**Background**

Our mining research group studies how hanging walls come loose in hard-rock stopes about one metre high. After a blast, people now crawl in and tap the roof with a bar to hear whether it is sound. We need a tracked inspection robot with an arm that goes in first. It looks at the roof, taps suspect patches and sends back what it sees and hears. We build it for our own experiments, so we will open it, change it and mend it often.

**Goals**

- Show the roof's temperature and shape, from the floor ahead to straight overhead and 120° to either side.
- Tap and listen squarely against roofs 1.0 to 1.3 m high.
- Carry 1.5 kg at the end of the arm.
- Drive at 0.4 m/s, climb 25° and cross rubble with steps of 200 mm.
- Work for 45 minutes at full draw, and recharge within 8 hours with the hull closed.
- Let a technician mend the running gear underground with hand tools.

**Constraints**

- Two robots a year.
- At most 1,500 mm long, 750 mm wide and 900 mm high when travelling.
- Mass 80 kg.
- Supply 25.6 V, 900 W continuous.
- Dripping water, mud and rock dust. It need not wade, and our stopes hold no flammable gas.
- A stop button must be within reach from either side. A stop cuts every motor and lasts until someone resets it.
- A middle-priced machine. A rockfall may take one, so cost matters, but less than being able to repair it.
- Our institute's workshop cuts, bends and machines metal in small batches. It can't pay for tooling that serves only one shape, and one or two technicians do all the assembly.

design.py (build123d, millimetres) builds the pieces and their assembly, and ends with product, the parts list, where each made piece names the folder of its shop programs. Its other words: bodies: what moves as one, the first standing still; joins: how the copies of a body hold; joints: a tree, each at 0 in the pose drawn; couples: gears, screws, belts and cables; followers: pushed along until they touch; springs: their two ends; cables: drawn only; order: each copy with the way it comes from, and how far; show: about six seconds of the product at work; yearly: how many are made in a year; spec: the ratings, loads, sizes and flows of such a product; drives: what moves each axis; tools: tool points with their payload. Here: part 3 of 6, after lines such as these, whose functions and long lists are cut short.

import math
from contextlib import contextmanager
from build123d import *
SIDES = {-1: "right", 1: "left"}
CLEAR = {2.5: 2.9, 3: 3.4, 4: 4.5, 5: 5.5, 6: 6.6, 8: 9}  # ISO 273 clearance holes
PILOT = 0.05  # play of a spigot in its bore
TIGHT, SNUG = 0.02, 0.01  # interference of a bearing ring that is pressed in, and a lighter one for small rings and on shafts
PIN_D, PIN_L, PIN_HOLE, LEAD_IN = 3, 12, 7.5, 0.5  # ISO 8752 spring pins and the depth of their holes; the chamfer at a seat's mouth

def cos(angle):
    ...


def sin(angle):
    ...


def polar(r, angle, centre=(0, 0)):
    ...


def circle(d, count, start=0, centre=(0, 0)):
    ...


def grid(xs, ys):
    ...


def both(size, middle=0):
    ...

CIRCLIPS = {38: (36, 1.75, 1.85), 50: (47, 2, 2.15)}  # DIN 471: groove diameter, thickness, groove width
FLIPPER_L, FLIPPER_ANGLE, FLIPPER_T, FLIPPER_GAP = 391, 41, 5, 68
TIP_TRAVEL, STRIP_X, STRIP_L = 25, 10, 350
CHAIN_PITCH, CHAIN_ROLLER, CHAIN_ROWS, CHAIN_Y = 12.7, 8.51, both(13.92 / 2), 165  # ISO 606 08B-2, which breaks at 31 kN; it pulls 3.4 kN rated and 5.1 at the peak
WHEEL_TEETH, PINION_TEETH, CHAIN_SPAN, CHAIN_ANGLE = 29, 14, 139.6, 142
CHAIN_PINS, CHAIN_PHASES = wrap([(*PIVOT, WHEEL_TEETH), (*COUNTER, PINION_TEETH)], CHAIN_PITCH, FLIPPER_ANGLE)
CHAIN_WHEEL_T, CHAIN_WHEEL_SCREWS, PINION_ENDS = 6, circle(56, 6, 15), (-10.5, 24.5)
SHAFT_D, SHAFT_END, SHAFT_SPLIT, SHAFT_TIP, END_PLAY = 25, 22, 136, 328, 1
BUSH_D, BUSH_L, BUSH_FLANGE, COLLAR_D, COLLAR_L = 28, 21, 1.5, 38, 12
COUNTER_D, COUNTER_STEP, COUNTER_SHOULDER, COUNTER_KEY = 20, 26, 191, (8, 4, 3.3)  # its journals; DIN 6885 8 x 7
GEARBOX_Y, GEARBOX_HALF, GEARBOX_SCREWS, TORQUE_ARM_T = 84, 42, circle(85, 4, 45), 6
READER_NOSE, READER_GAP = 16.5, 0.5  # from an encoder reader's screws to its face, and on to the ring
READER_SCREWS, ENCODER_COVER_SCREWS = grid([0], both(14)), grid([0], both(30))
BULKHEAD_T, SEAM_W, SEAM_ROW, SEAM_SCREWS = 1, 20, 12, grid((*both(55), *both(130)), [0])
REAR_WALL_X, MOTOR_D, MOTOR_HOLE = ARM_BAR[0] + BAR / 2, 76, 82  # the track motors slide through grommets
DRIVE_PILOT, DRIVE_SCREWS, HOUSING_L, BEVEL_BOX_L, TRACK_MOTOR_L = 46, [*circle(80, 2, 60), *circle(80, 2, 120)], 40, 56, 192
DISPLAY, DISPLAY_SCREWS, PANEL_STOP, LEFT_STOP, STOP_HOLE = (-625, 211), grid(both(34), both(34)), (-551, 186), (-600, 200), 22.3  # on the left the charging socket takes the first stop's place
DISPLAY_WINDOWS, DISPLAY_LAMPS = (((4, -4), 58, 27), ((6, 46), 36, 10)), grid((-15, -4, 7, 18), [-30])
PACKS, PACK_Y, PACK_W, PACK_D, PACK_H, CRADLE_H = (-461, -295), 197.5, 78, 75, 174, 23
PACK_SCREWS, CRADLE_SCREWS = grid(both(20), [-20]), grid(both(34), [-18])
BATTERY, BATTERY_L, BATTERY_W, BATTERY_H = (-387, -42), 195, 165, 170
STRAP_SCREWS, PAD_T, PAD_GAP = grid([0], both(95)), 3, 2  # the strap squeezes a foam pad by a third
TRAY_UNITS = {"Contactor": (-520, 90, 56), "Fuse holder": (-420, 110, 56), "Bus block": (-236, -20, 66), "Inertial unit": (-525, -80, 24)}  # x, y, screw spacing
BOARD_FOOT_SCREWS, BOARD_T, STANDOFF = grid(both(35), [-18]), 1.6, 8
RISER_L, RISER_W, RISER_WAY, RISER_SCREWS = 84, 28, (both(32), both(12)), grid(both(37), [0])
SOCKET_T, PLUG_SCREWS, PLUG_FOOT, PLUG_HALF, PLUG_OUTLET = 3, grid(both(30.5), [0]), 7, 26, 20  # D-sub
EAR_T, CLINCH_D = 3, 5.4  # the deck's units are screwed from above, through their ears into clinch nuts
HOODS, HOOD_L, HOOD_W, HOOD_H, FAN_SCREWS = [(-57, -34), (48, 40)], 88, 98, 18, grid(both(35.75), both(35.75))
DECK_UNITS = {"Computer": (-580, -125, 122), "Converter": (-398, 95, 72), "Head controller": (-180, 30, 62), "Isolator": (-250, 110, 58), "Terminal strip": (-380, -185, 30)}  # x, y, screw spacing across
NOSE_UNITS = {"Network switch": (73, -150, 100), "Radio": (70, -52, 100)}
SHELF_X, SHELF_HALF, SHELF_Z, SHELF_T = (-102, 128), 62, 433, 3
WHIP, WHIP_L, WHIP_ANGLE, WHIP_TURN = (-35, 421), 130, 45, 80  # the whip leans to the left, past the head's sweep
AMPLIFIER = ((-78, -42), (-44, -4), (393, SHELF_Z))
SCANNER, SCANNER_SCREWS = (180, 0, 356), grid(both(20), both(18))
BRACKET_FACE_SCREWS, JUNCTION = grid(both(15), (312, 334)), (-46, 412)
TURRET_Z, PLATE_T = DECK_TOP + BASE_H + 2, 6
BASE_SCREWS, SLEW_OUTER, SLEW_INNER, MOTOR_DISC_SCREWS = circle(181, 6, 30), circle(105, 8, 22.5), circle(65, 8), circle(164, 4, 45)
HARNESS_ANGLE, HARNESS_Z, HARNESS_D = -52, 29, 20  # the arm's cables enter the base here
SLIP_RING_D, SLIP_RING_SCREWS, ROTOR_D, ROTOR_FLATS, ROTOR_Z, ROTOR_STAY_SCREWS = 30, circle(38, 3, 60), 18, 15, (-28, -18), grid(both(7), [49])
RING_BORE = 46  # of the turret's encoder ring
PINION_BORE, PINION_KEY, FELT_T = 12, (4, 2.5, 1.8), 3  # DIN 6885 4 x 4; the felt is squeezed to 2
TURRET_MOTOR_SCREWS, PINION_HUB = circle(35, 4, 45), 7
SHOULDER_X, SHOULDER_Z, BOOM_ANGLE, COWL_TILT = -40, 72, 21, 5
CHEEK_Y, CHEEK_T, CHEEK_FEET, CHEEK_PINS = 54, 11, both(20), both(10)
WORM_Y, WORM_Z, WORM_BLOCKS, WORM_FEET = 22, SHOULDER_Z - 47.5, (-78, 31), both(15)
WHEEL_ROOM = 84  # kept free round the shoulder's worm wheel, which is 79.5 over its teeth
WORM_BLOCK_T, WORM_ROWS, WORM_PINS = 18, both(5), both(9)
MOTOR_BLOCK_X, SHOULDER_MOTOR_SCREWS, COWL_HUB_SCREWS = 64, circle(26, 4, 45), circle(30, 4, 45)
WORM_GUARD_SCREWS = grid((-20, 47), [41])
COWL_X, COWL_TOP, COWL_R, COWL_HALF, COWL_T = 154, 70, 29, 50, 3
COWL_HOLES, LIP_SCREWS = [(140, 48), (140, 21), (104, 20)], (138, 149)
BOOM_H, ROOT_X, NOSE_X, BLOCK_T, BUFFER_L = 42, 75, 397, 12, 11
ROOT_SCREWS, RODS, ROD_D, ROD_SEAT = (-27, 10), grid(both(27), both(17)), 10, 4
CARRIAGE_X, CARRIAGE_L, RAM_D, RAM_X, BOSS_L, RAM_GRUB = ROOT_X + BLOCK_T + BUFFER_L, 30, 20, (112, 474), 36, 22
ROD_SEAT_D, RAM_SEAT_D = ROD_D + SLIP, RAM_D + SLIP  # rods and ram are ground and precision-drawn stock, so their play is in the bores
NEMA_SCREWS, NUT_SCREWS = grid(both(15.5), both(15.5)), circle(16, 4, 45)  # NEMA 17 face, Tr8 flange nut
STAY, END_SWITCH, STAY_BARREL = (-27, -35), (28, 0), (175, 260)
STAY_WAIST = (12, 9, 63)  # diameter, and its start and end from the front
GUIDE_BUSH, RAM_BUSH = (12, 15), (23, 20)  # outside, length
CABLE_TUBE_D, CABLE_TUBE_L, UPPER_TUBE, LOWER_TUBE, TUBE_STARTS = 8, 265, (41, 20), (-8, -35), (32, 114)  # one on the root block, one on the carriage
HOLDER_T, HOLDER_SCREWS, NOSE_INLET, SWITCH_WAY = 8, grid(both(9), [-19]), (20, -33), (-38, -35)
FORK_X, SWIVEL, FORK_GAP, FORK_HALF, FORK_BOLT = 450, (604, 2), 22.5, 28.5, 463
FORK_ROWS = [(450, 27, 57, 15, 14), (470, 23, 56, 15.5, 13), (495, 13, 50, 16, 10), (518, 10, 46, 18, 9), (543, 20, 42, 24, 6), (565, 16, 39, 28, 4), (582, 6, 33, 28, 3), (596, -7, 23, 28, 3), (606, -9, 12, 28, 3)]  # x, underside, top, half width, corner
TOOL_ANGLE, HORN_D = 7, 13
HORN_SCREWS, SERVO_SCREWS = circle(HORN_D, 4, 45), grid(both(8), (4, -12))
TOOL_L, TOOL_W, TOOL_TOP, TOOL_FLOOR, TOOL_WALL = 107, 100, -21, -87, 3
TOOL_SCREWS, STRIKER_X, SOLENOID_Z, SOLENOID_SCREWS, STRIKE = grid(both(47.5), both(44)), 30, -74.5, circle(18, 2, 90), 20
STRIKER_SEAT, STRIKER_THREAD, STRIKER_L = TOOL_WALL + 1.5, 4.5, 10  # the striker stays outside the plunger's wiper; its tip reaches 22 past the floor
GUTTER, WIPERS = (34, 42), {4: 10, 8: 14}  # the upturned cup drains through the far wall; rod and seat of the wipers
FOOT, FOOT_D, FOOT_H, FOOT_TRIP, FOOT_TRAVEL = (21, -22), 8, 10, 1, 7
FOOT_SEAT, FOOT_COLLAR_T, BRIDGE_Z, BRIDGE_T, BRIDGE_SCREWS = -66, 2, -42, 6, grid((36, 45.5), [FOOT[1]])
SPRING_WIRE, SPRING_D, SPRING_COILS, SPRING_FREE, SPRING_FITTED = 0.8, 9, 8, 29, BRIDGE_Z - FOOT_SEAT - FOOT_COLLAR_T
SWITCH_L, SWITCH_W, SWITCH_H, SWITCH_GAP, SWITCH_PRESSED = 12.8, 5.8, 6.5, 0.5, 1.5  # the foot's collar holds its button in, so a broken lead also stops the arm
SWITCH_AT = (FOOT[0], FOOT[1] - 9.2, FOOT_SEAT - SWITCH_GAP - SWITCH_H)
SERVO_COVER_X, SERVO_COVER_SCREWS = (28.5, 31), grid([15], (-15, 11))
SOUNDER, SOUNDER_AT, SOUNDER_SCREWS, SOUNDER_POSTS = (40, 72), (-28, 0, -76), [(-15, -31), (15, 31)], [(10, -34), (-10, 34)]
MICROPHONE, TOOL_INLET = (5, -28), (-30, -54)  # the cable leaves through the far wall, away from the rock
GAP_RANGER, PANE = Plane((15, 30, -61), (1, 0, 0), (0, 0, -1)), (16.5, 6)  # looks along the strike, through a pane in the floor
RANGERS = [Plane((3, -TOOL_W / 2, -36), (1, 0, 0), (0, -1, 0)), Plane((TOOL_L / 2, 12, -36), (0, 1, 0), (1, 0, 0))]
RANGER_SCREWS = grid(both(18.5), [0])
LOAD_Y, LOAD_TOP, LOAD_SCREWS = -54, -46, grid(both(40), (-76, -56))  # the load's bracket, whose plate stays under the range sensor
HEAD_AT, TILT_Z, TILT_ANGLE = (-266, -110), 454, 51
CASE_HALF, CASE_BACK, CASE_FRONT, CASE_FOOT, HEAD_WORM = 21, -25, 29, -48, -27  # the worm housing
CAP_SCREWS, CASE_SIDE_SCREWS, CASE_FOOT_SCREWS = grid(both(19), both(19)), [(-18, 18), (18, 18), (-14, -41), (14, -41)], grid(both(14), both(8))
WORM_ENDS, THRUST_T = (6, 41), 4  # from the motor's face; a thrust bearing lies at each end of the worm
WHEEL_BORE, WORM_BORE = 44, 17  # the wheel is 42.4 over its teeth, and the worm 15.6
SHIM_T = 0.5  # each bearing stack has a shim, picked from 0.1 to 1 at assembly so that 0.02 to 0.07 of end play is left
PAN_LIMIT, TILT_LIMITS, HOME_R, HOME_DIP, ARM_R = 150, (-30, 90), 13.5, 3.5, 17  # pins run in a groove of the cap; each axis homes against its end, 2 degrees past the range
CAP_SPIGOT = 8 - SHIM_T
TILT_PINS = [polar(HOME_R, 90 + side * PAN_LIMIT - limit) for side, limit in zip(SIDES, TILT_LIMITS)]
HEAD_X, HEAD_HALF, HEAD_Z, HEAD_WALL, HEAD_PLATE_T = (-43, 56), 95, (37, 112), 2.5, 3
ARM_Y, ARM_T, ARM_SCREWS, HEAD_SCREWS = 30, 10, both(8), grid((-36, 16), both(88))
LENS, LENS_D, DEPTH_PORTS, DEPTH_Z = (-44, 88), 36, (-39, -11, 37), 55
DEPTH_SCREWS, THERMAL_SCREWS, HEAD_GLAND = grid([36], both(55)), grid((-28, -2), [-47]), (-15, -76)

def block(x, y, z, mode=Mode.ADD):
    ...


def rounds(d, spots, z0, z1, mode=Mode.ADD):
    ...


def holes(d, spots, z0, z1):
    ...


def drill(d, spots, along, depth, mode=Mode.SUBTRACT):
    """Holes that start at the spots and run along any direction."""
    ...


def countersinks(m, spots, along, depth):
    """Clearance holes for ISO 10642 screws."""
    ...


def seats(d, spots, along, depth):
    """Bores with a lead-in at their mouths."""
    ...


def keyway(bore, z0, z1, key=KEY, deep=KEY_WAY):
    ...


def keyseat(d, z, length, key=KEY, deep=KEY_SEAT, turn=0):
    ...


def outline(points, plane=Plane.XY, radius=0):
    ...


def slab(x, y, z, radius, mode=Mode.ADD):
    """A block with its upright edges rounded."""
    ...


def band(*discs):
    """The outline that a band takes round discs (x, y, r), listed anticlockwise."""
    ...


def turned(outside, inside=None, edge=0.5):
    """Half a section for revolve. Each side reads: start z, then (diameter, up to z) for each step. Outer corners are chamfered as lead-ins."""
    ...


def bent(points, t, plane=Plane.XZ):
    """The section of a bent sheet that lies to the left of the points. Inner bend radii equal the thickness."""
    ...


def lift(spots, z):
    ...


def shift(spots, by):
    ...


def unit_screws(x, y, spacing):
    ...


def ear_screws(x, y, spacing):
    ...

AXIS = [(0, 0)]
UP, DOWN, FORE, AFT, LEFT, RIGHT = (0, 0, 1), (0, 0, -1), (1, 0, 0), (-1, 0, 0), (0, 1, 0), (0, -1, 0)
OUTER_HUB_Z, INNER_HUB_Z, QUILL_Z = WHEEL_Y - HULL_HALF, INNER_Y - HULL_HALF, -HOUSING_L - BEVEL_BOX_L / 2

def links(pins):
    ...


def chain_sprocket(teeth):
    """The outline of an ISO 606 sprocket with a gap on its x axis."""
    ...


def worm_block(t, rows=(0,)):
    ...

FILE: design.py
def make_worm_bearing_block():  # seat for a 7000 angular contact bearing, whose thrust goes into the shoulder
    half = WORM_BLOCK_T / 2
    with BuildPart() as part:
        add(worm_block(WORM_BLOCK_T, WORM_ROWS))
        holes(21, AXIS, -half, half)
        seats(26 - SNUG, lift(AXIS, half), DOWN, 8)
        seats(PIN_D, [(x, PLATE_T - WORM_Z, 0) for x in WORM_PINS], LEFT, PIN_HOLE)
    return part.part


def make_shoulder_motor_block():
    with BuildPart() as part:
        add(worm_block(8))
        seats(20, lift(AXIS, -4), UP, 8)
        holes(CLEAR[3], SHOULDER_MOTOR_SCREWS, -4, 4)
    return part.part


def make_worm_guard():  # keeps fingers and grit out of the mesh and the grease in it; in the turret's coordinates
    x, top = (WORM_BLOCKS[0] + WORM_BLOCK_T / 2 + 0.5, MOTOR_BLOCK_X - 4.5), WORM_Z + 21
    with BuildPart() as guard:
        block(x, both(15, WORM_Y), (PLATE_T, top))
        for ear, y in WORM_GUARD_SCREWS:
            slab(both(6, ear), (y - 8, y + 4.5), (PLATE_T, PLATE_T + 3), 2)
        block(x, both(13, WORM_Y), (PLATE_T, top - 3.5), Mode.SUBTRACT)
        block(both(WORM_BLOCK_T / 2 + 0.5, WORM_BLOCKS[1]), both(15, WORM_Y), (PLATE_T, top - 3.5), Mode.SUBTRACT)
        drill(WHEEL_ROOM, [(SHOULDER_X, WORM_Y - 8.5, SHOULDER_Z)], LEFT, 17)
        holes(CLEAR[3], WORM_GUARD_SCREWS, PLATE_T, PLATE_T + 3)
    return guard.part


def make_worm_coupling():
    with BuildPart() as coupling:
        revolve(turned((-10, (18, 10)), (-10, (8, 10))), Axis.Z)
        drill(4, [(9, 0, z) for z in both(5)], AFT, 7)
    return coupling.part


def cowl_spots():
    """Where the root block's screws pass the cowl, which stands COWL_TILT steeper than the boom."""
    return [polar(BOOM_H + h, 90 - COWL_TILT, polar(ROOT_X + BLOCK_T / 2, -COWL_TILT)) for h in ROOT_SCREWS]


def make_cowl():
    with BuildPart() as cowl:
        extrude(bent([(COWL_HALF, -COWL_R), (COWL_HALF, COWL_TOP), (-COWL_HALF, COWL_TOP), (-COWL_HALF, -COWL_R)], COWL_T, Plane.YZ.offset(-COWL_R)), amount=COWL_X + COWL_R, dir=FORE)
        fillet(cowl.edges().filter_by(Axis.Y).group_by(Axis.Z)[0].group_by(Axis.X)[0], COWL_R - 1)
        for d, spots in ((20, AXIS), (CLEAR[5], [*COWL_HUB_SCREWS, *cowl_spots()]), (13, COWL_HOLES), (CLEAR[3], grid(LIP_SCREWS, [4 - COWL_R]))):
            drill(d, [(x, -COWL_HALF, z) for x, z in spots], LEFT, 2 * COWL_HALF)
    return cowl.part


def make_cowl_lip():
    half, middle = COWL_HALF - COWL_T, sum(LIP_SCREWS) / 2
    with BuildPart() as lip:
        Box(20, 2 * half, 8)
        for side in SIDES:
            drill(3, [(x - middle, side * half, 0) for x in LIP_SCREWS], (0, -side, 0), 8)
    return lip.part

# ---- Boom. Its blocks have z along the boom and their origin on the ram's axis.
def make_root_block():
    half = COWL_HALF - COWL_T
    with BuildPart() as root:
        slab(both(half), (-BOOM_H, 26), (0, BLOCK_T), 2)
        holes(22, AXIS, 0, BLOCK_T)  # NEMA 17 pilot
        holes(CLEAR[3], NEMA_SCREWS, 0, BLOCK_T)
        holes(CLEAR[5], RODS, 0, BLOCK_T)
        seats(ROD_SEAT_D, lift(RODS, BLOCK_T), DOWN, ROD_SEAT)
        holes(6, [STAY, END_SWITCH], 0, BLOCK_T)
        holes(CABLE_TUBE_D + 0.1, [UPPER_TUBE], 0, BLOCK_T)
        holes(4.5, [SWITCH_WAY], 0, BLOCK_T)
        for side in SIDES:
            drill(5, [(side * half, h, BLOCK_T / 2) for h in ROOT_SCREWS], (-side, 0, 0), 12)
    return root.part


def make_nose_block():
    with BuildPart() as nose:
        slab(both(36), (-BOOM_H, 26), (0, BLOCK_T), 7)
        rounds(30, AXIS, BLOCK_T, BLOCK_T + BOSS_L)
        holes(RAM_D + 1, AXIS, 0, BLOCK_T + BOSS_L)
        seats(RAM_BUSH[0], lift(AXIS, BLOCK_T + BOSS_L), DOWN, 2 * RAM_BUSH[1])
        holes(CLEAR[5], RODS, 0, BLOCK_T)
        seats(ROD_SEAT_D, lift(RODS, 0), UP, ROD_SEAT)
        slab(both(9, LOWER_TUBE[0]), (-2 * BOOM_H, LOWER_TUBE[1] + 8), (0, BLOCK_T), 8.5, Mode.SUBTRACT)  # the carriage's cable tube passes here
        holes(10, [NOSE_INLET], 0, BLOCK_T)
        holes(CLEAR[6], [STAY], 0, BLOCK_T)
        holes(6, [END_SWITCH], 0, BLOCK_T)
    return nose.part


def make_boom_rod():
    long = NOSE_X - ROOT_X - BLOCK_T + 2 * ROD_SEAT
    with BuildPart() as rod:
        revolve(turned((0, (ROD_D, long))), Axis.Z)
        holes(5, AXIS, 0, 13)
        holes(5, AXIS, long - 13, long)
    return rod.part


def make_carriage():
    with BuildPart() as carriage:
        slab(both(37), both(26), (0, CARRIAGE_L), 9)
        holes(10.6, [*RODS, *AXIS], 0, CARRIAGE_L)
        seats(GUIDE_BUSH[0], lift(RODS[::3], CARRIAGE_L), DOWN, GUIDE_BUSH[1])
        seats(GUIDE_BUSH[0], lift(RODS[1:3], 0), UP, GUIDE_BUSH[1])
        seats(RAM_SEAT_D, lift(AXIS, CARRIAGE_L), DOWN, CARRIAGE_X + CARRIAGE_L - RAM_X[0])
        holes(3, HOLDER_SCREWS, CARRIAGE_L - 7, CARRIAGE_L)
        holes(3, NUT_SCREWS, 0, 9)
        for side in SIDES:
            drill(5, [(0, side * 26, RAM_GRUB)], (0, -side, 0), 18)
    return carriage.part


def make_tube_holder():  # z = 0 on the carriage's front
    back = TUBE_STARTS[1] - CARRIAGE_X - CARRIAGE_L
    with BuildPart() as holder:
        extrude(band((*LOWER_TUBE, 7), (*HOLDER_SCREWS[1], 4), (*HOLDER_SCREWS[0], 4)), amount=HOLDER_T)
        rounds(13, [LOWER_TUBE], back, 0)
        holes(CABLE_TUBE_D + 0.2, [LOWER_TUBE], back, HOLDER_T)
        holes(CLEAR[3], HOLDER_SCREWS, 0, HOLDER_T)
    return holder.part


def make_cable_tube():
    return make_ring(CABLE_TUBE_D - 2, CABLE_TUBE_D, CABLE_TUBE_L)


def make_ram():
    long = RAM_X[1] - RAM_X[0]
    with BuildPart() as ram:
        revolve(turned((0, (RAM_D, long))), Axis.Z)
        holes(RAM_D - 4, AXIS, 0, long)
        drill(CLEAR[4], [(RAM_D / 2, 0, FORK_BOLT - RAM_X[0])], AFT, RAM_D)
        drill(5.2, [(0, RAM_D / 2, CARRIAGE_X + RAM_GRUB - RAM_X[0])], RIGHT, 4)  # one set screw enters here, the other clamps
    return ram.part


def make_stay_barrel():
    long, (waist, start, end) = STAY_BARREL[1] - STAY_BARREL[0], STAY_WAIST
    with BuildPart() as barrel:
        revolve(turned((0, (14, long - end), (waist, long - start), (14, long))), Axis.Z)
        holes(6, AXIS, 0, 22)
        holes(6, AXIS, long - 22, long)
    return barrel.part


def make_fork():  # in the boom's coordinates
    with BuildPart() as fork:
        for x, low, high, half, corner in FORK_ROWS:
            with BuildSketch(Plane.YZ.offset(x)):
                with Locations((0, (low + high) / 2)):
                    RectangleRounded(2 * half, high - low, corner)
        loft()
        drill(27, [(SWIVEL[0], -FORK_HALF, SWIVEL[1])], LEFT, 2 * FORK_HALF, Mode.ADD)
        block((SWIVEL[0] - 40, SWIVEL[0] + 20), both(FORK_GAP), both(60), Mode.SUBTRACT)
        drill(RAM_D + 0.1, [(FORK_X, 0, BOOM_H)], FORE, RAM_X[1] - FORK_X)
        block((FORK_X, RAM_X[1] + 14), both(0.75), (0, 2 * BOOM_H), Mode.SUBTRACT)  # the cross bolt draws this slit shut on the ram
        x, low, high, half, corner = FORK_ROWS[2]
        with BuildSketch(Plane.YZ.offset(x)):  # seam
            with Locations((0, (low + high) / 2)):
                Rectangle(60, 60)
                RectangleRounded(2 * half - 1.6, high - low - 1.6, corner - 0.8, mode=Mode.SUBTRACT)
        extrude(amount=0.4, both=True, mode=Mode.SUBTRACT)
        drill(CLEAR[4], [(FORK_BOLT, -20, BOOM_H)], LEFT, 40)
        drill(10, [(FORK_BOLT, -13, BOOM_H)], RIGHT, 6)
        with BuildSketch(Plane((FORK_BOLT, 13, BOOM_H), z_dir=LEFT)):
            RegularPolygon(3.65, 6, major_radius=False)  # holds the nut
        extrude(amount=6, mode=Mode.SUBTRACT)
        drill(CLEAR[3], [(x, -FORK_HALF, z) for x, z in circle(HORN_D, 4, 45 + TOOL_ANGLE - BOOM_ANGLE, SWIVEL)], LEFT, 2 * FORK_HALF)
    return fork.part


# ---- Sounding tool. Its origin is on the swivel axis.
def make_swivel_boss():
    with BuildPart() as boss:
        rounds(20, AXIS, 0, FORK_GAP - 19.5)
        holes(CLEAR[3], HORN_SCREWS, 0, FORK_GAP - 19.5)
    return boss.part


def make_tool_lid():
    under = TOOL_TOP - TOOL_WALL
    with BuildPart() as lid:
        slab((-17, SERVO_COVER_X[0]), both(FORK_GAP - 0.5), (TOOL_TOP, 20), 2)
        fillet(lid.edges().group_by(Axis.Z)[-1], 1.5)
        slab(both(TOOL_L / 2), both(TOOL_W / 2), (under, TOOL_TOP), 3)
        block((-14.25, 14.6), both(19.8), (under, 17.5), Mode.SUBTRACT)  # the servo's room
        block((17, SERVO_COVER_X[0]), (-19.5, 11), (TOOL_TOP, 17.5), Mode.SUBTRACT)
        drill(2.3, [(SERVO_COVER_X[0], y, z) for y, z in SERVO_COVER_SCREWS], AFT, 9)
        drill(21, [(0, -FORK_GAP, 0)], LEFT, 2 * FORK_GAP)
        drill(CLEAR[2.5], [(-17, y, z) for y, z in SERVO_SCREWS], FORE, 3)
        holes(CLEAR[3], TOOL_SCREWS, under, TOOL_TOP)
    return lid.part


def make_servo_cover():
    with BuildPart() as cover:
        slab(SERVO_COVER_X, both(FORK_GAP - 0.5), (TOOL_TOP + 0.3, 20), 1)
        drill(CLEAR[3], [(SERVO_COVER_X[1], y, z) for y, z in SERVO_COVER_SCREWS], AFT, 3)
    return cover.part


def make_load_bracket():  # lies on the tool's lid, under two of its screws; a load of up to 1.5 kg is screwed to its plate
    with BuildPart() as bracket:
        extrude(bent([(LOAD_Y, TOOL_FLOOR + 1), (LOAD_Y, TOOL_TOP), (-37, TOOL_TOP)], SHELF_T, Plane.YZ), amount=TOOL_L / 2, both=True)
        block(both(30), (-TOOL_W, 0), (LOAD_TOP, 0), Mode.SUBTRACT)  # room for the range sensor
        holes(CLEAR[3], TOOL_SCREWS[::2], TOOL_TOP, TOOL_TOP + SHELF_T)
        drill(4, [(x, LOAD_Y, z) for x, z in LOAD_SCREWS], RIGHT, SHELF_T)
    return bracket.part


def make_tool_box():
    rim, floor, cup = TOOL_TOP - TOOL_WALL, TOOL_FLOOR + TOOL_WALL, SOLENOID_Z - TOOL_WALL
    with BuildPart() as box:
        slab(both(TOOL_L / 2), both(TOOL_W / 2), (TOOL_FLOOR, rim), 3)
        fillet(box.edges().group_by(Axis.Z)[0], 1.5)
        slab(both(TOOL_L / 2 - TOOL_WALL), both(TOOL_W / 2 - TOOL_WALL), (floor, rim), 1, Mode.SUBTRACT)
        rounds(9, TOOL_SCREWS, floor, rim)
        holes(2.3, TOOL_SCREWS, rim - 10, rim)
        rounds(7, shift(SOUNDER_SCREWS, SOUNDER_AT), floor, SOUNDER_AT[2])
        rounds(4, shift(SOUNDER_POSTS, SOUNDER_AT), floor, SOUNDER_AT[2])
        holes(2.3, shift(SOUNDER_SCREWS, SOUNDER_AT), floor - 1, SOUNDER_AT[2])
        rounds(32, [(STRIKER_X, 0)], floor, SOLENOID_Z)  # a cup that shields the striker's sound
        block((GUTTER[0] - 2, GUTTER[1] + 2), (0, TOOL_W / 2 - TOOL_WALL), (floor, SOLENOID_Z))
        rounds(WIPERS[FOOT_D] + 4, [FOOT], floor, floor + TOOL_WALL)  # the foot's guide
        rounds(FOOT_D + 4, [FOOT], floor, FOOT_SEAT)
        x, y, z = SWITCH_AT
        block(both(SWITCH_L / 2 + 1.6, x), both(SWITCH_W / 2 + 1.6, y), (floor, z + 2))
        block(both(SWITCH_L / 2 + 0.1, x), both(SWITCH_W / 2 + 0.1, y), (z, z + 2), Mode.SUBTRACT)
        holes(FOOT_D + 0.3, [FOOT], TOOL_FLOOR, FOOT_SEAT)
        seats(WIPERS[FOOT_D], lift([FOOT], TOOL_FLOOR), UP, TOOL_WALL)
        block((BRIDGE_SCREWS[0][0] - 3.5, TOOL_L / 2 - TOOL_WALL), both(3.5, FOOT[1]), (floor, BRIDGE_Z))
        holes(2.3, BRIDGE_SCREWS, BRIDGE_Z - 10, BRIDGE_Z)
        holes(26, [(STRIKER_X, 0)], TOOL_FLOOR, cup)
        holes(WIPERS[4], [(STRIKER_X, 0)], TOOL_FLOOR, SOLENOID_Z)
        holes(CLEAR[3], shift(SOLENOID_SCREWS, (STRIKER_X, 0)), TOOL_FLOOR, SOLENOID_Z)
        holes(10, [MICROPHONE], TOOL_FLOOR, floor)
        drill(10, [(TOOL_INLET[0], TOOL_W / 2, TOOL_INLET[1])], RIGHT, TOOL_WALL)
        x, y, z = GAP_RANGER.origin
        block(both(PANE[0], x), both(PANE[1], y), (floor, z - 7.2))
        block(both(PANE[0] + 2, x), both(PANE[1] + 2, y), (floor, floor + 2))
        rounds(7, shift(RANGER_SCREWS, (x, y)), floor, z - 1.5)
        block(both(15, x), both(4.3, y), (TOOL_FLOOR, z - 7.2), Mode.SUBTRACT)
        block(both(0.8, x), both(PANE[1], y), (floor, z - 13.3))  # keeps the pane's glare from the receiver
        slab(both(PANE[0] + 0.1, x), both(PANE[1] + 0.1, y), (TOOL_FLOOR, floor), 1, Mode.SUBTRACT)
        holes(2.3, shift(RANGER_SCREWS, (x, y)), z - 11, z)
        gutter = [(0, TOOL_FLOOR), (TOOL_W / 2, TOOL_FLOOR), (TOOL_W / 2, cup + 1.2), (13, cup), (0, cup)]
        extrude(outline(gutter, Plane.YZ.offset(GUTTER[0])), amount=GUTTER[1] - GUTTER[0], dir=FORE, mode=Mode.SUBTRACT)
        for face in RANGERS:
            spots = [face.from_local_coords(spot) for spot in lift(RANGER_SCREWS, 0)]
            drill(7, spots, -face.z_dir, 9, Mode.ADD)
            drill(2.3, spots, -face.z_dir, 9)
            drill(5, [face.origin], -face.z_dir, TOOL_WALL)
    return box.part


def make_striker():  # its coned back pushes chips aside
    with BuildPart() as striker:
        revolve(outline([(0, -STRIKER_L), (2, -STRIKER_L), (5, 2 - STRIKER_L), (5, -1.5), (3.5, 0), (0, 0)], Plane.XZ), Axis.Z)
        holes(4, AXIS, -STRIKER_THREAD - 2.3, 0)
    return striker.part


def make_tool_foot():  # its collar rests on the guide, and its shoulder ends its travel on the bridge
    with BuildPart() as foot:
        revolve(turned((TOOL_FLOOR - FOOT_H, (FOOT_D, FOOT_SEAT), (21, FOOT_SEAT + FOOT_COLLAR_T), (7, BRIDGE_Z - FOOT_TRAVEL), (4.5, BRIDGE_Z + BRIDGE_T))), Axis.Z)
    return foot.part


def make_foot_spring():
    return make_ring(SPRING_D - 2 * SPRING_WIRE, SPRING_D, SPRING_FITTED)


def make_foot_bridge():  # seats the spring and guides the foot's stem
    with BuildPart() as bridge:
        extrude(band((*FOOT, 7), (*BRIDGE_SCREWS[1], 4.5)), amount=BRIDGE_T)
        holes(4.9, [FOOT], 0, BRIDGE_T)
        holes(CLEAR[3], BRIDGE_SCREWS, 0, BRIDGE_T)
    return bridge.part


def make_ranger_pane():
    with BuildPart() as pane:
        slab(both(PANE[0]), both(PANE[1]), (0, TOOL_WALL), 1)
    return pane.part


def make_sounder_board():
    with BuildPart() as board:
        block(both(SOUNDER[0] / 2), both(SOUNDER[1] / 2), (0, BOARD_T))
        holes(3.2, SOUNDER_SCREWS, 0, BOARD_T)
    return board.part


# ---- Pan-tilt head. Pan and tilt share their pieces.
def make_worm_housing():  # z is the output axis; the worm lies along x; seats for a 6801 and a 625 bearing
    with BuildPart() as housing:
        slab((CASE_BACK, CASE_FRONT), (CASE_FOOT, 25), both(CASE_HALF), 3)
        holes(17, AXIS, *both(CASE_HALF))
        seats(WHEEL_BORE, lift(AXIS, CASE_HALF), DOWN, CASE_HALF + 13)
        seats(21 - SNUG, lift(AXIS, -13), DOWN, 5)
        drill(WORM_BORE, [(CASE_FRONT, HEAD_WORM, 0)], AFT, WORM_ENDS[1] + SHIM_T + THRUST_T)  # its floor takes the worm's thrust
        drill(CLEAR[6], [(CASE_FRONT, HEAD_WORM, 0)], AFT, CASE_FRONT - CASE_BACK)
        drill(13.5, [(CASE_BACK, HEAD_WORM, 0)], FORE, 5.5)
        seats(16 - SNUG, [(CASE_BACK, HEAD_WORM, 0)], FORE, 5)
        drill(22, [(CASE_FRONT, HEAD_WORM, 0)], AFT, 2.5)  # NEMA 17 pilot
        drill(3, [(CASE_FRONT, HEAD_WORM + y, z) for y, z in NEMA_SCREWS], AFT, 7)
        holes(3, CAP_SCREWS, CASE_HALF - 8, CASE_HALF)
        holes(4, CASE_SIDE_SCREWS, -CASE_HALF, 8 - CASE_HALF)
        drill(4, [(x, CASE_FOOT, z) for x, z in CASE_FOOT_SCREWS], LEFT, 11)
    return housing.part


def make_worm_housing_cap():  # z = 0 on the housing
    with BuildPart() as cap:
        slab(both(25), both(25), (0, 3), 3)
        rounds(WHEEL_BORE - PILOT, AXIS, -CAP_SPIGOT, 0)
        holes(17, AXIS, -CAP_SPIGOT, 3)
        seats(21 - SNUG, lift(AXIS, -CAP_SPIGOT), UP, 5)
        with BuildSketch():  # the stop pins' groove
            with BuildLine(mode=Mode.PRIVATE):
                path = CenterArc((0, 0), HOME_R, 90 - PAN_LIMIT, 2 * PAN_LIMIT)
            SlotArc(path, PIN_D + 1)
        extrude(amount=3, mode=Mode.SUBTRACT)
        countersinks(3, lift(CAP_SCREWS, 3), DOWN, 3)
    return cap.part


def head_shaft(start, flats):
    with BuildPart() as shaft:
        revolve(turned((start, (12, 36))), Axis.Z)
        for z in ((5, 12), (25, 36), *flats):
            block((5.5, 7), both(4), z, Mode.SUBTRACT)
    return shaft.part


def make_head_shaft():
    return head_shaft(-36, [(-36, -25)])


def make_pan_shaft():  # ends above the deck
    return head_shaft(1 - CASE_HALF, [])


SADDLE_T = 12
SADDLE_Z = TILT_Z + CASE_FOOT - SADDLE_T


def make_pan_saddle():
    with BuildPart() as saddle:
        slab(both(22), both(CASE_HALF - 1), (0, SADDLE_T), 8)
        seats(12, lift(AXIS, 0), UP, SADDLE_T)
        holes(PIN_D, [(0, HOME_R)], 0, PIN_L - HOME_DIP)
        countersinks(4, lift(CASE_FOOT_SCREWS, 0), UP, SADDLE_T)
        drill(5, [(22, 0, SADDLE_T / 2)], AFT, 19)
    return saddle.part


def make_tilt_arm():
    with BuildPart() as arm:
        extrude(band((0, 0, ARM_R), (12, HEAD_Z[0] - 2, 2), (-12, HEAD_Z[0] - 2, 2)), amount=ARM_T / 2, both=True)
        seats(12, lift(AXIS, -ARM_T / 2), UP, ARM_T)
        drill(PIN_D, lift(TILT_PINS, -ARM_T / 2), UP, PIN_L - HOME_DIP)
        drill(4, [(x, HEAD_Z[0], 0) for x in ARM_SCREWS], RIGHT, 11)
        drill(5, [(0, -ARM_R, 0)], LEFT, ARM_R - 3)
    return arm.part


def make_head_plate():
    gap = HEAD_WALL + 0.3
    with BuildPart() as plate:
        slab((HEAD_X[0] + gap, HEAD_X[1] - gap), both(HEAD_HALF - gap), (0, HEAD_PLATE_T), 2)
        countersinks(4, lift(grid(ARM_SCREWS, both(ARM_Y)), HEAD_PLATE_T), DOWN, HEAD_PLATE_T)
        holes(CLEAR[3], HEAD_SCREWS, 0, HEAD_PLATE_T)
        holes(CLEAR[4], [*DEPTH_SCREWS, *THERMAL_SCREWS], 0, HEAD_PLATE_T)
        holes(16.2, [HEAD_GLAND], 0, HEAD_PLATE_T)  # M16 gland
    return plate.part


def make_head_case():
    (rear, front), (low, high) = HEAD_X, HEAD_Z
    with BuildPart() as case:
        slab(HEAD_X, both(HEAD_HALF), HEAD_Z, 3)
        fillet(case.edges().group_by(Axis.Z)[-1], 2)
        slab((rear + HEAD_WALL, front - HEAD_WALL), both(HEAD_HALF - HEAD_WALL), (low, high - HEAD_WALL), 1, Mode.SUBTRACT)
        rounds(10, HEAD_SCREWS, low + HEAD_PLATE_T, high - 1)
        holes(2.3, HEAD_SCREWS, low, low + 14)
        drill(LENS_D, [(front, *LENS)], AFT, HEAD_WALL)
        with BuildSketch(Plane.YZ.offset(front)):
            with Locations(*grid(DEPTH_PORTS, [DEPTH_Z])):
                SlotOverall(17, 11, rotation=90)
        extrude(amount=-HEAD_WALL, mode=Mode.SUBTRACT)
    return case.part


def make_lens_bezel():
    with BuildPart() as bezel:
        revolve(turned((-HEAD_WALL, (LENS_D - 0.3, 0), (45, 6)), (-HEAD_WALL, (26, 3), (30.3, 6))), Axis.Z)
    return bezel.part


# ---- Standard parts. A screw's origin is the face that bears on the work.
HEADS = {"ISO4762": {2.5: (4.5, 2.5), 3: (5.5, 3), 4: (7, 4), 5: (8.5, 5), 6: (10, 6), 8: (13, 8)},
         "ISO7380": {3: (5.7, 1.65), 4: (7.6, 2.2), 5: (9.5, 2.75), 6: (10.5, 3.3)},
         "ISO4017": {5: (8, 3.5), 6: (10, 4)},
         "TAPPING": {2.9: (5.5, 2.4), 3.9: (7.4, 3.2)}}
SOCKETS = {2.5: 2, 3: 2.5, 4: 3, 5: 4, 6: 5, 8: 6}
NUTS = {"ISO10511 M3": (3, 5.5, 4), "ISO10511 M4": (4, 7, 5), "ISO7040 M5": (5, 8, 6.2), "ISO7040 M10": (10, 16, 11.4), "ISO4035 M6": (6, 10, 3.2)}  # thread, across flats, height
BEARINGS = {"7000": (10, 15.1, 26, 8), "6001": (12, 17.1, 28, 8), "6002": (15, 20.4, 32, 9), "6204": (20, 28.6, 47, 14), "6205": (25, 33.6, 52, 15),
            "625": (5, 8.5, 16, 5), "6801": (12, 14.9, 21, 5), "61810": (50, 55, 65, 7)}  # bore, over the inner ring, outside, width


def hexagon(flats, z0, z1, mode=Mode.ADD):
    with BuildSketch(Plane.XY.offset(z0)) as plan:
        RegularPolygon(flats / 2, 6, major_radius=False)
    extrude(plan.sketch, amount=z1 - z0, dir=UP, mode=mode)


def make_screw(standard, m, length):
    wide, high = HEADS.get(standard, {}).get(m, (m, 0))
    shank = [(0, -length), (0.4 * m, -length), (m / 2, 0.1 * m - length)]
    head = {"ISO4762": [(m / 2, 0), (wide / 2, 0), (wide / 2, 0.9 * high), (0.45 * wide, high)],
            "ISO7380": [(m / 2, 0), (wide / 2, 0), (wide / 2, 0.15 * high), (0.42 * wide, 0.6 * high), (0.27 * wide, high)],
            "TAPPING": [(m / 2, 0), (wide / 2, 0), (wide / 2, 0.55 * high), (0.33 * wide, high)],
            "ISO10642": [(m / 2, -0.62 * m), (1.12 * m, 0)]}.get(standard, [(m / 2, 0)])
    with BuildPart() as screw:
        revolve(outline([*shank, *head, (0, high)], Plane.XZ), Axis.Z)
        if standard == "ISO4017":
            hexagon(wide, 0, high)
        elif standard == "TAPPING":
            block(both(m / 2), both(0.35), (high / 2, high), Mode.SUBTRACT)
            block(both(0.35), both(m / 2), (high / 2, high), Mode.SUBTRACT)
        elif standard != "ROD":
            hexagon(SOCKETS[m] if standard == "ISO4762" else m / 2 if standard == "ISO4026" else 0.64 * m, high - 0.4 * m, high, Mode.SUBTRACT)
    return screw.part


def make_nut(m, flats, high):
    with BuildPart() as nut:
        hexagon(flats, 0, high)
        revolve(outline([(m / 2, 0), (flats / 2, 0), (0.6 * flats, 0.06 * flats), (0.6 * flats, high - 0.12 * flats), (0.47 * flats, high), (m / 2, high)], Plane.XZ), Axis.Z, mode=Mode.INTERSECT)
    return nut.part


def make_dome_nut():
    with BuildPart() as nut:
        hexagon(10, 0, 4.8)
        rounds(9.5, AXIS, 4.8, 12)
        fillet(nut.edges().sort_by(Axis.Z)[-1], 4.5)
        holes(6, AXIS, 0, 7.2)
    return nut.part


def make_ring(bore, outside, long):
    """Washers, plain bushes, buffers, pins and the like."""
    with BuildPart() as ring:
        revolve(turned((0, (outside, long)), (0, (bore, long)), 0), Axis.Z)
    return ring.part


def make_inner_ring(number):
    bore, over, _, wide = BEARINGS[number]
    return make_ring(bore, over, wide)


def make_outer_ring(number):
    _, over, outside, wide = BEARINGS[number]
    with BuildPart() as ring:
        revolve(turned((0, (outside, wide)), (0, (outside - 4, 0.3), (over + 0.1, wide - 0.3), (outside - 4, wide)), 0), Axis.Z)
    return ring.part


def make_key(size, length, high=None):  # DIN 6885 A, lying on its seat
    with BuildPart() as key:
        with BuildSketch():
            SlotOverall(length, size)
        extrude(amount=high or size)
    return key.part


def make_circlip(d):  # DIN 471
    bore, t, _ = CIRCLIPS[d]
    lug = bore / 2 + 0.14 * d
    with BuildPart() as clip:
        rounds(bore + 0.16 * d, [(0, 1)], 0, t)
        block(both(0.16 * d), (-lug, 0), (0, t))
        holes(bore, AXIS, 0, t)
        block(both(0.06 * d), (-lug, 0), (0, t), Mode.SUBTRACT)
        holes(2.5, grid(both(0.11 * d), [2.8 - lug]), 0, t)
    return clip.part


def make_harness_grommet():  # z = 0 on the base's outside
    with BuildPart() as grommet:
        revolve(turned((-5.5, (HARNESS_D + 2, -3.6), (HARNESS_D + 0.2, 0), (HARNESS_D + 5, 2)), (-5.5, (HARNESS_D - 3, 2)), 0), Axis.Z)
    return grommet.part


def make_clinch_nut():  # M4; z = 0 on the sheet
    with BuildPart() as nut:
        revolve(turned((-0.9, (CLINCH_D, 0), (7.9, 2)), (-0.9, (4, 2)), 0), Axis.Z)
    return nut.part


def make_battery_pad():  # z = 0 on the strap
    with BuildPart() as pad:
        block(both(19), both(70), (-PAD_T, 0))
    return pad.part


def make_charging_socket():  # GX20, two poles; z = 0 on the panel's back
    with BuildPart() as socket:
        revolve(turned((-7.5, (20, -2.5), (24, 0), (20, 11.5))), Axis.Z)
        holes(2, grid([0], both(3.8)), 2.5, 11.5)
    return socket.part


def make_microphone():  # its boot's collar lies inside the wall
    with BuildPart() as microphone:
        revolve(turned((0, (10.4, TOOL_WALL), (13, 5), (10, 7))), Axis.Z)
    return microphone.part


def make_shaft_seal():  # 25 x 40 x 7; z = 0 on the air side
    with BuildPart() as seal:
        revolve(outline([(14, 0), (19.5, 0), (20, 0.7), (20, 7), (18, 7), (18, 2), (15, 2), (15, 6.6), (14, 6.6), (12.5, 5), (14, 2)], Plane.XZ), Axis.Z)
    return seal.part


def make_wiper(rod):  # z = 0 on the dirty side
    lip, seat = rod / 2 - 0.1, WIPERS[rod] / 2 + 0.1
    with BuildPart() as wiper:
        revolve(outline([(lip, 0), (seat, 0), (seat, TOOL_WALL - 0.5), (seat - 0.5, TOOL_WALL), (lip + 0.8, TOOL_WALL), (lip + 0.8, 1.5), (lip, 0.5)], Plane.XZ), Axis.Z)
    return wiper.part


def make_motor_grommet():  # z = 0 on the bulkhead's wet side
    ends = -2, BULKHEAD_T + 2
    with BuildPart() as grommet:
        revolve(turned((ends[0], (MOTOR_HOLE + 6, 0), (MOTOR_HOLE + 0.4, BULKHEAD_T), (MOTOR_HOLE + 6, ends[1])), (ends[0], (MOTOR_D - 0.6, ends[1]))), Axis.Z)
    return grommet.part


def make_flanged_bush():  # z = 0 under its flange
    end = BUSH_FLANGE - BUSH_L
    with BuildPart() as bush:
        revolve(turned((end, (BUSH_D, 0), (35, BUSH_FLANGE)), (end, (SHAFT_D + 0.08, BUSH_FLANGE)), 0.3), Axis.Z)
    return bush.part


def make_gland():  # M16
    with BuildPart() as gland:
        revolve(outline([(0, -8), (8, -8), (8, 0), (7.6, 0), (7.6, 5.5), (10.6, 5.5), (10.6, 19), (7.6, 25), (0, 25)], Plane.XZ), Axis.Z)
        hexagon(19, 0, 3.5)
        holes(10.6, AXIS, -8, 25)
    return gland.part


def make_cable_sleeve():  # its collar lies inside the wall, so that a pull seats it
    with BuildPart() as sleeve:
        revolve(turned((-5, (10.4, 0), (15, 2)), (-5, (5.2, 2))), Axis.Z)
    return sleeve.part


def make_standoff():  # M3 x 8, male and female
    with BuildPart() as standoff:
        hexagon(5.5, 0, STANDOFF)
        rounds(3, AXIS, -6, 0)
        tap("Standoff")
    return standoff.part


# ---- Bought units, by their outsides. Their tapped holes: thread, mouths, direction, depth.
SOLE = lambda spacing: [(4, lift(unit_screws(0, 0, spacing), 0), UP, 8)]
TAPPED = {
    "Track gearmotor": [(6, lift(DRIVE_SCREWS, -HOUSING_L), DOWN, 14)],
    "Flipper gearmotor": [(8, lift(GEARBOX_SCREWS, GEARBOX_HALF), DOWN, 15)],
    "Riser socket": [(3, lift(PLUG_SCREWS, SOCKET_T), DOWN, SOCKET_T)],
    "Turret gearmotor": [(4, lift(TURRET_MOTOR_SCREWS, 0), DOWN, 8)],
    "Shoulder gearmotor": [(3, lift(SHOULDER_MOTOR_SCREWS, 0), DOWN, 6)],
    "Shoulder worm wheel": [(5, lift(COWL_HUB_SCREWS, COWL_HALF - COWL_T), DOWN, 12)],
    "Boom motor": [(3, lift(NEMA_SCREWS, 0), DOWN, 5)],
    "Swivel servo": [(2.5, [(-14.25, y, z) for y, z in SERVO_SCREWS], FORE, 5)],
    "Swivel servo horn": [(3, [(x, side * 19.5, z) for x, z in HORN_SCREWS], (0, -side, 0), 5) for side in SIDES],
    "Solenoid": [(3, lift(SOLENOID_SCREWS, 0), UP, 5)],
    "Head worm wheel": [(4, [(11, 0, 8.5)], AFT, 6)],
    "Head worm": [(3, [(6, 0, 15)], AFT, 4.5)],
    "Thermal camera": [(4, lift(THERMAL_SCREWS, 0), UP, 8)],
    "Depth camera": [(4, lift(DEPTH_SCREWS, 0), UP, 8)],
    "Laser scanner": [(3, lift(SCANNER_SCREWS, 0), UP, 7)],
    "Scanner converter": [(4, [(SHELF_X[1], y, z) for y, z in BRACKET_FACE_SCREWS], AFT, 8)],
    "Junction block": [(4, [(0, -8, z) for z in both(7)], FORE, 8)],
    "Display": [(3, lift(DISPLAY_SCREWS, 0), DOWN, 7)],
    "Standoff": [(3, lift(AXIS, STANDOFF), DOWN, 6)],
    "Drive pack": [(5, lift(PACK_SCREWS, PACK_H), DOWN, 10)],
    "Antenna": SOLE(30),
    **{name: SOLE(unit[2]) for name, unit in (TRAY_UNITS | NOSE_UNITS).items()},
}


def tap(name):
    for row in TAPPED[name]:
        drill(*row)


def make_track_gearmotor():  # bevel stage round the shaft; planetary stage, motor, brake and encoder along x; z = 0 on the side frame's inner face
    with BuildPart() as motor:
        revolve(turned((-HOUSING_L - BEVEL_BOX_L, (100, -HOUSING_L), (64 - PILOT, 3 - HOUSING_L))), Axis.Z)
        for d, start, end in ((54, 38, 62), (MOTOR_D, 62, 150), (66, 150, 178), (50, 178, TRACK_MOTOR_L)):
            drill(d, [(start, 0, QUILL_Z)], FORE, end - start, Mode.ADD)
        holes(35.2, AXIS, -HOUSING_L - BEVEL_BOX_L, 3 - HOUSING_L)
        holes(70.4, AXIS, *both(10.1, QUILL_Z))
        tap("Track gearmotor")
    return motor.part


def make_track_gearmotor_quill():
    ends = both(BEVEL_BOX_L / 2 + 2, QUILL_Z)
    with BuildPart() as quill:
        revolve(turned((ends[0], (35, QUILL_Z - 10), (70, QUILL_Z + 10), (35, ends[1])), (ends[0], (SHAFT_END, ends[1]))), Axis.Z)
        keyway(SHAFT_END, *ends)
    return quill.part


def make_flipper_gearmotor():  # z is its output axis; worm, planetary stage, motor and encoder lie below it
    with BuildPart() as motor:
        revolve(turned((-GEARBOX_HALF, (104, -30), (112, 30), (104, GEARBOX_HALF))), Axis.Z)
        for d, start, long in ((46, 24, 84), (62, -60, 50), (70, -110, 110), (50, -220, 20)):
            drill(d, [(start, -50, 0)], AFT, long, Mode.ADD)
        holes(40.2, AXIS, *both(GEARBOX_HALF))
        holes(80.4, AXIS, -10.1, 10.1)
        tap("Flipper gearmotor")
    return motor.part


def make_flipper_gearmotor_quill():
    with BuildPart() as quill:
        revolve(turned((-44, (40, -10), (80, 10), (40, 44)), (-44, (SHAFT_D, 44))), Axis.Z)
        keyway(SHAFT_D, -44, 44, *COUNTER_KEY[::2])
    return quill.part


def make_chain_pinion():  # z = 0 between its rows
    with BuildPart() as pinion:
        for row in CHAIN_ROWS:
            extrude(Plane.XY.offset(row) * chain_sprocket(PINION_TEETH), amount=3.5, both=True)
        rounds(41, AXIS, *PINION_ENDS)
        holes(SHAFT_D, AXIS, *PINION_ENDS)
        with PolarLocations(0, 2):
            keyway(SHAFT_D, *PINION_ENDS, *COUNTER_KEY[::2])
    return pinion.part


def chain_link(outer):
    """An inner link of one row with its rollers, or an outer link with its pins through both rows."""
    ends, plates = grid(both(CHAIN_PITCH / 2), [0]), [(-14.2, -12.65), both(1.25), (12.65, 14.2)] if outer else [(-5.65, -3.9), (3.9, 5.65)]
    with BuildPart() as link:
        for low, high in plates:
            with BuildSketch(Plane.XY.offset(low)):
                SlotCenterToCenter(CHAIN_PITCH, 11.8)
            extrude(amount=high - low)
        rounds(4.45 if outer else CHAIN_ROLLER, ends, *both(15.5 if outer else 3.9))
        if not outer:
            holes(4.6, ends, -6, 6)
    return link.part.solid()


def make_roller_chain():
    inner = chain_link(False)
    kinds = [inner.moved(Pos(0, 0, row)) for row in CHAIN_ROWS], [chain_link(True)]
    return Part(Compound([part.moved(place) for k, place in enumerate(links(CHAIN_PINS)) for part in kinds[k % 2]]).wrapped)


def make_edge_strip():  # clips on a 5 mm plate, whose edge lies at y = 0
    with BuildPart() as strip:
        slab((0, STRIP_L), (-4, 3), both(4.5), 1)
        block((0, STRIP_L), (-4, 0), both(FLIPPER_T / 2 - 0.1), Mode.SUBTRACT)
    return strip.part


def make_reader():  # its origin is between its screws; it looks along -x
    with BuildPart() as reader:
        slab((-READER_NOSE, 8), both(17.5), (0, 8), 2)
        holes(3.1, READER_SCREWS, 0, 8)  # a close fit, which sets the gap
    return reader.part


def make_battery():
    with BuildPart() as battery:
        slab(both(BATTERY_L / 2), both(BATTERY_W / 2), (0, BATTERY_H), 6)
        rounds(18, grid([-70], both(50)), BATTERY_H, BATTERY_H + 8)
    return battery.part


PACK_WINDOW = (both(27), (115, 147))


def make_drive_pack():  # its front looks along -y
    front = -PACK_D / 2
    with BuildPart() as pack:
        slab(both(PACK_W / 2), both(PACK_D / 2), (0, PACK_H), 5)
        block(both(32), (front - 1.5, front), (110, 152))
        block(PACK_WINDOW[0], (front - 1.5, front), PACK_WINDOW[1], Mode.SUBTRACT)
        block(both(29), (front, front + 0.6), (14, 100), Mode.SUBTRACT)
        for z in range(58, 80, 7):  # grip ribs
            block(both(18), (front, front + 0.6), (z, z + 2))
        block(both(17), (front, front + 2), (PACK_H - 7, PACK_H - 3), Mode.SUBTRACT)
        drill(5, [(x, front, 161) for x in both(30)], LEFT, 1.5)
        block(both(30), (-front, 12 - front), (26, 96))  # terminals
        tap("Drive pack")
    return pack.part


def make_pack_window():
    with BuildPart() as window:
        block(PACK_WINDOW[0], (-PACK_D / 2 - 1, -PACK_D / 2), PACK_WINDOW[1])
    return window.part

PACK_PLUG = ((PACK_W / 2, PACK_W / 2 + 36), (14, 32), (46, 63))


def make_pack_plug():
    with BuildPart() as plug:
        slab(*PACK_PLUG, 1)
    return plug.part


def d_shell(gap, z0, z1, mode=Mode.ADD):
    """The keyed outline of a D-sub shell."""
    corners = [(-25 - gap, -5.5 - gap), (25 + gap, -5.5 - gap), (27 + gap, 5.5 + gap), (-27 - gap, 5.5 + gap)]
    extrude(outline(corners, Plane.XY.offset(z0), 2.5), amount=z1 - z0, dir=UP, mode=mode)


def make_riser_socket():  # z = 0 under its frame
    with BuildPart() as socket:
        slab(both(RISER_L / 2 - 1), both(RISER_W / 2 - 0.5), (0, SOCKET_T), 9)
        slab(both(28), both(8), (-10, 0), 3)
        d_shell(0, SOCKET_T, SOCKET_T + 6)
        holes(CLEAR[3], RISER_SCREWS, 0, SOCKET_T)
        tap("Riser socket")
    return socket.part


def make_riser_plug():  # z = 0 on the socket's frame; its cables leave along -x
    with BuildPart() as plug:
        slab(both(33.5), both(10), (0, PLUG_FOOT), 3)
        slab(both(PLUG_HALF), both(10), (PLUG_FOOT, PLUG_OUTLET + 11), 3)
        d_shell(0.2, 0, 6.2, Mode.SUBTRACT)
        holes(CLEAR[3], PLUG_SCREWS, 0, PLUG_FOOT)
    return plug.part


def make_display():  # z = 0 on the panel's back
    with BuildPart() as display:
        slab(both(39), (-39, 54), (-20, 0), 3)
        for (x, y), wide, high in DISPLAY_WINDOWS:
            slab(both(wide / 2 - 0.5, x), both(high / 2 - 0.5, y), (0, 2), 1)
        rounds(3, DISPLAY_LAMPS, 0, 4)
        tap("Display")
    return display.part


def make_stop_button():
    with BuildPart() as button:
        revolve(turned((-36, (20, -14), (22, 0), (29, 7))), Axis.Z)
    return button.part


def make_stop_mushroom():
    with BuildPart() as mushroom:
        rounds(30, AXIS, 13, 22)
        fillet(mushroom.edges().sort_by(Axis.Z)[-1], 6)
        rounds(18, AXIS, 7, 13)
    return mushroom.part


UNIT_SIZES = {"Contactor": (68, 44, 60), "Fuse holder": (70, 30, 28), "Bus block": (80, 44, 30), "Inertial unit": (40, 40, 20), "Computer": (150, 110, 36),
              "Converter": (100, 60, 35), "Head controller": (80, 50, 26), "Isolator": (46, 46, 30), "Terminal strip": (120, 18, 16),
              "Network switch": (130, 120, 28), "Radio": (125, 62, 26)}


def make_unit(name):
    """A boxed unit that stands on z = 0."""
    long, wide, high = UNIT_SIZES[name]
    with BuildPart() as unit:
        slab(both(long / 2), both(wide / 2), (0, high), 3)
        chamfer(unit.edges().group_by(Axis.Z)[-1], 1.5)
        if name in ("Computer", "Converter"):  # cooling ribs
            with Locations((0, 0, high)), GridLocations(0, 8, 1, wide // 8 - 1):
                Box(long, 4, 12, mode=Mode.SUBTRACT)
        if name in ("Terminal strip", "Bus block"):
            holes(5, grid(range(10 - long // 2, long // 2, 10), [0]), high - 4, high)
        if name in NOSE_UNITS:  # sockets
            with Locations((-long / 2, 0, high / 2)), GridLocations(0, 22, 1, wide // 24):
                Box(8, 15, 12, mode=Mode.SUBTRACT)
        if name == "Network switch":  # the seam of its lid
            for side in SIDES:
                block(both(long / 2), (side * wide / 2, side * (wide / 2 - 0.6)), (high - 6, high - 5), Mode.SUBTRACT)
        if name in DECK_UNITS:
            spacing = DECK_UNITS[name][2]
            slab(both(8), both(spacing / 2 + 5), (0, EAR_T), 3)
            holes(CLEAR[4], ear_screws(0, 0, spacing), 0, EAR_T)
        else:
            tap(name)
    return unit.part


def make_isolator_key():
    high = UNIT_SIZES["Isolator"][2]
    with BuildPart() as key:
        rounds(16, AXIS, high, high + 5)
        slab(both(19), both(4), (high + 5, high + 14), 3)
    return key.part


RADIO_PLUG = (UNIT_SIZES["Radio"][0] / 2, -24, 19)


def make_radio_plug():  # SMA
    with BuildPart() as plug:
        drill(9, [RADIO_PLUG], FORE, 9, Mode.ADD)
        drill(6, [(RADIO_PLUG[0] + 5.5, *RADIO_PLUG[1:])], UP, 18, Mode.ADD)
    return plug.part


def make_whip_antenna():  # z = 0 on the sheet; its whip leans toward +y
    with BuildPart() as whip:
        revolve(turned((-9, (6, 0), (10, 11))), Axis.Z)
        drill(5, [(0, 0, 7)], (0, sin(WHIP_ANGLE), cos(WHIP_ANGLE)), WHIP_L, Mode.ADD)
    return whip.part


def make_antenna_amplifier():
    with BuildPart() as amplifier:
        slab(*AMPLIFIER, 3)
    return amplifier.part


def make_duct(long):  # slotted wiring duct 25 x 40 with its lid
    with BuildPart() as duct:
        block((0, long), both(12.5), (0, 40))
        block((0, long), both(11), (2, 38), Mode.SUBTRACT)
        with Locations((long / 2, 0, 22)), GridLocations(12.5, 0, int(long / 12.5) - 1, 1):
            Box(6, 26, 22, mode=Mode.SUBTRACT)
    return duct.part


def make_fan():  # the air leaves past its struts, toward -z
    with BuildPart() as fan:
        slab(both(40), both(40), (0, 25), 4)
        holes(76, AXIS, 0, 25)
        holes(4.3, FAN_SCREWS, 0, 25)
        rounds(35, AXIS, 0, 23)
        with PolarLocations(27, 4):
            Box(26, 4, 3, align=(Align.CENTER, Align.CENTER, Align.MIN))
        with Locations(*[Rot(0, 0, 360 * k / 7) * Pos(26, 0, 14) * Rot(40, 0, 0) for k in range(7)]):
            Box(21, 20, 1)
    return fan.part


def make_marker():
    with BuildPart() as marker:
        revolve(turned((-8, (4, 0), (7, 5)), edge=0.3), Axis.Z)
        with Locations((0, 0, 10)):
            Sphere(7)
    return marker.part


def make_antenna():
    with BuildPart() as antenna:
        rounds(44, AXIS, 0, 16)
        fillet(antenna.edges().sort_by(Axis.Z)[-1], 5)
        tap("Antenna")
    return antenna.part


def make_laser_scanner():
    with BuildPart() as scanner:
        slab(both(30), both(30), (0, 40), 4)
        with Locations((0, 0, 40)):
            Cone(28, 25, 26, align=(Align.CENTER, Align.CENTER, Align.MIN))
        slab((-30, -20), both(20), (40, 66), 2)  # the pillar in its blind sector, which the supply enters
        tap("Laser scanner")
    return scanner.part


def make_scanner_cap():
    with BuildPart() as cap:
        rounds(58, AXIS, 66, 76)
        slab((-29, 0), both(27), (66, 76), 5)
        chamfer(cap.edges().group_by(Axis.Z)[-1], 2)
    return cap.part


def make_scanner_plug():  # caps the service port in its front
    with BuildPart() as plug:
        drill(14, [(30, -10, 16)], FORE, 8, Mode.ADD)
        fillet(plug.edges().sort_by(Axis.X)[-1], 3)
    return plug.part


def make_scanner_converter():
    back = SHELF_X[1] - 45
    with BuildPart() as converter:
        block((back, SHELF_X[1]), both(40), (300, 425))
        with Locations(*[(back + 18, y, z) for y in both(40) for z in range(306, 425, 8)]):
            Box(36, 16, 4, mode=Mode.SUBTRACT)
        tap("Scanner converter")
    return converter.part


def make_junction_block():
    with BuildPart() as junction:
        slab((0, 16), both(14), both(14), 2)
        drill(4, [(8, -14, z) for z in both(7)], LEFT, 1.5)
        tap("Junction block")
    return junction.part


def make_slewing_outer_ring():
    with BuildPart() as ring:
        revolve(turned((0, (120, 15)), (0, (86, 15))), Axis.Z)
        holes(CLEAR[5], SLEW_OUTER, 0, 15)
        holes(9.5, SLEW_OUTER, 9.5, 15)
    return ring.part


def make_slewing_inner_ring():
    with BuildPart() as ring:
        revolve(turned((0, (85.9, 15)), (0, (55, 15))), Axis.Z)
        holes(CLEAR[5], SLEW_INNER, 0, 15)
    return ring.part


def make_slip_ring():  # z = 0 on its flange
    with BuildPart() as capsule:
        revolve(turned((ROTOR_Z[1], (SLIP_RING_D, -2.5), (RING_BORE - 1, 0), (SLIP_RING_D, 48))), Axis.Z)
        holes(ROTOR_D + 0.1, AXIS, ROTOR_Z[1], 0)
        holes(20.1, AXIS, -10.1, 40.1)
        holes(CLEAR[3], SLIP_RING_SCREWS, -2.5, 0)
    return capsule.part


def make_slip_ring_rotor():
    with BuildPart() as rotor:
        revolve(turned((ROTOR_Z[0], (ROTOR_D, -10), (20, 40))), Axis.Z)
        with PolarLocations(0, 2):
            block((ROTOR_FLATS / 2, ROTOR_D), both(ROTOR_D / 2), ROTOR_Z, Mode.SUBTRACT)
    return rotor.part


def make_thrust_bearing_seat():
    return make_ring(5.2, 12, 1.2)


def make_thrust_bearing_race():  # with its balls and cage
    with BuildPart() as race:
        revolve(turned((1.2, (11.8, THRUST_T)), (1.2, (5, THRUST_T)), 0), Axis.Z)
    return race.part


def make_gearmotor(name, d, long, boss, shaft):
    """z = 0 on its face."""
    with BuildPart() as motor:
        revolve(turned((-long, (d - 1, -0.43 * long), (d, 0), (boss - PILOT, 2.5))), Axis.Z)
        holes(shaft + 0.1, AXIS, -10, 2.5)
        tap(name)
    return motor.part


def make_motor_shaft(d, long):
    with BuildPart() as shaft:
        revolve(turned((-9.9, (d, long)), edge=0.3), Axis.Z)
        block((d / 2 - 0.5, d), both(d), (4, long - (6 if d < 6 else 0)), Mode.SUBTRACT)
    return shaft.part


def make_turret_gearmotor_shaft():
    with BuildPart() as shaft:
        revolve(turned((-9.9, (PINION_BORE, 20.5)), edge=0.3), Axis.Z)
        keyseat(PINION_BORE, 12, 14, *PINION_KEY[:2])
    return shaft.part


def make_shoulder_worm_wheel():  # z = 0 in the boom's middle plane; drawn at its pitch circle
    with BuildPart() as wheel:
        revolve(turned((WORM_Y - 7, (74.8, WORM_Y + 7), (40, COWL_HALF - COWL_T), (20 - PILOT, CHEEK_Y - 0.1)), (WORM_Y - 7, (15, CHEEK_Y - 0.1))), Axis.Z)
        tap("Shoulder worm wheel")
    return wheel.part


def make_shoulder_worm():  # z is the turret's x; drawn at its pitch circle
    rear, front = WORM_BLOCKS[0] + WORM_BLOCK_T / 2, WORM_BLOCKS[1] - WORM_BLOCK_T / 2  # its shoulders
    with BuildPart() as worm:
        revolve(turned((rear - 8, (10, rear), (14, SHOULDER_X - 17), (20, SHOULDER_X + 17), (14, front), (10, front + 12), (8, front + 24))), Axis.Z)
        block((3.5, 5), both(4), (front + 15, front + 24), Mode.SUBTRACT)
    return worm.part


def stepper(shaft):
    """A NEMA 17 motor with an encoder on its back; z = 0 on its face."""
    with BuildPart() as motor:
        block(both(20.9), both(20.9), (-40, 0))
        chamfer(motor.edges().filter_by(Axis.Z), 2.5)
        rounds(30, AXIS, -48, -40)
        rounds(22 - PILOT, AXIS, 0, 2)
        holes(shaft + 0.1, AXIS, -10, 2)
    return motor.part


def make_boom_motor():
    with BuildPart() as motor:
        add(stepper(8))
        tap("Boom motor")
    return motor.part


def make_head_motor():
    with BuildPart() as motor:
        add(stepper(5))
        holes(3.2, NEMA_SCREWS, -40, 0)
    return motor.part


def make_lead_screw():
    with BuildPart() as screw:
        revolve(turned((-9.9, (8, 300))), Axis.Z)
    return screw.part


def make_lead_nut():  # z = 0 under its flange
    with BuildPart() as nut:
        revolve(turned((-3.5, (22, 0), (10.2, 11.5)), (-3.5, (8.1, 11.5)), 0.3), Axis.Z)
        holes(CLEAR[3], NUT_SCREWS, -3.5, 0)
    return nut.part


def make_swivel_servo():
    with BuildPart() as servo:
        block(both(14.25), both(17), (-35.25, 11.25))
        rounds(24, AXIS, -62, -35.25)  # its motor
        drill(18.2, [(0, -17, 0)], LEFT, 34)
        tap("Swivel servo")
    return servo.part


def make_swivel_servo_horn():
    with BuildPart() as horn:
        drill(18, [(0, -19.5, 0)], LEFT, 39, Mode.ADD)
        for side in SIDES:
            drill(20, [(0, side * 19.5, 0)], (0, -side, 0), 2.4, Mode.ADD)
        tap("Swivel servo horn")
    return horn.part
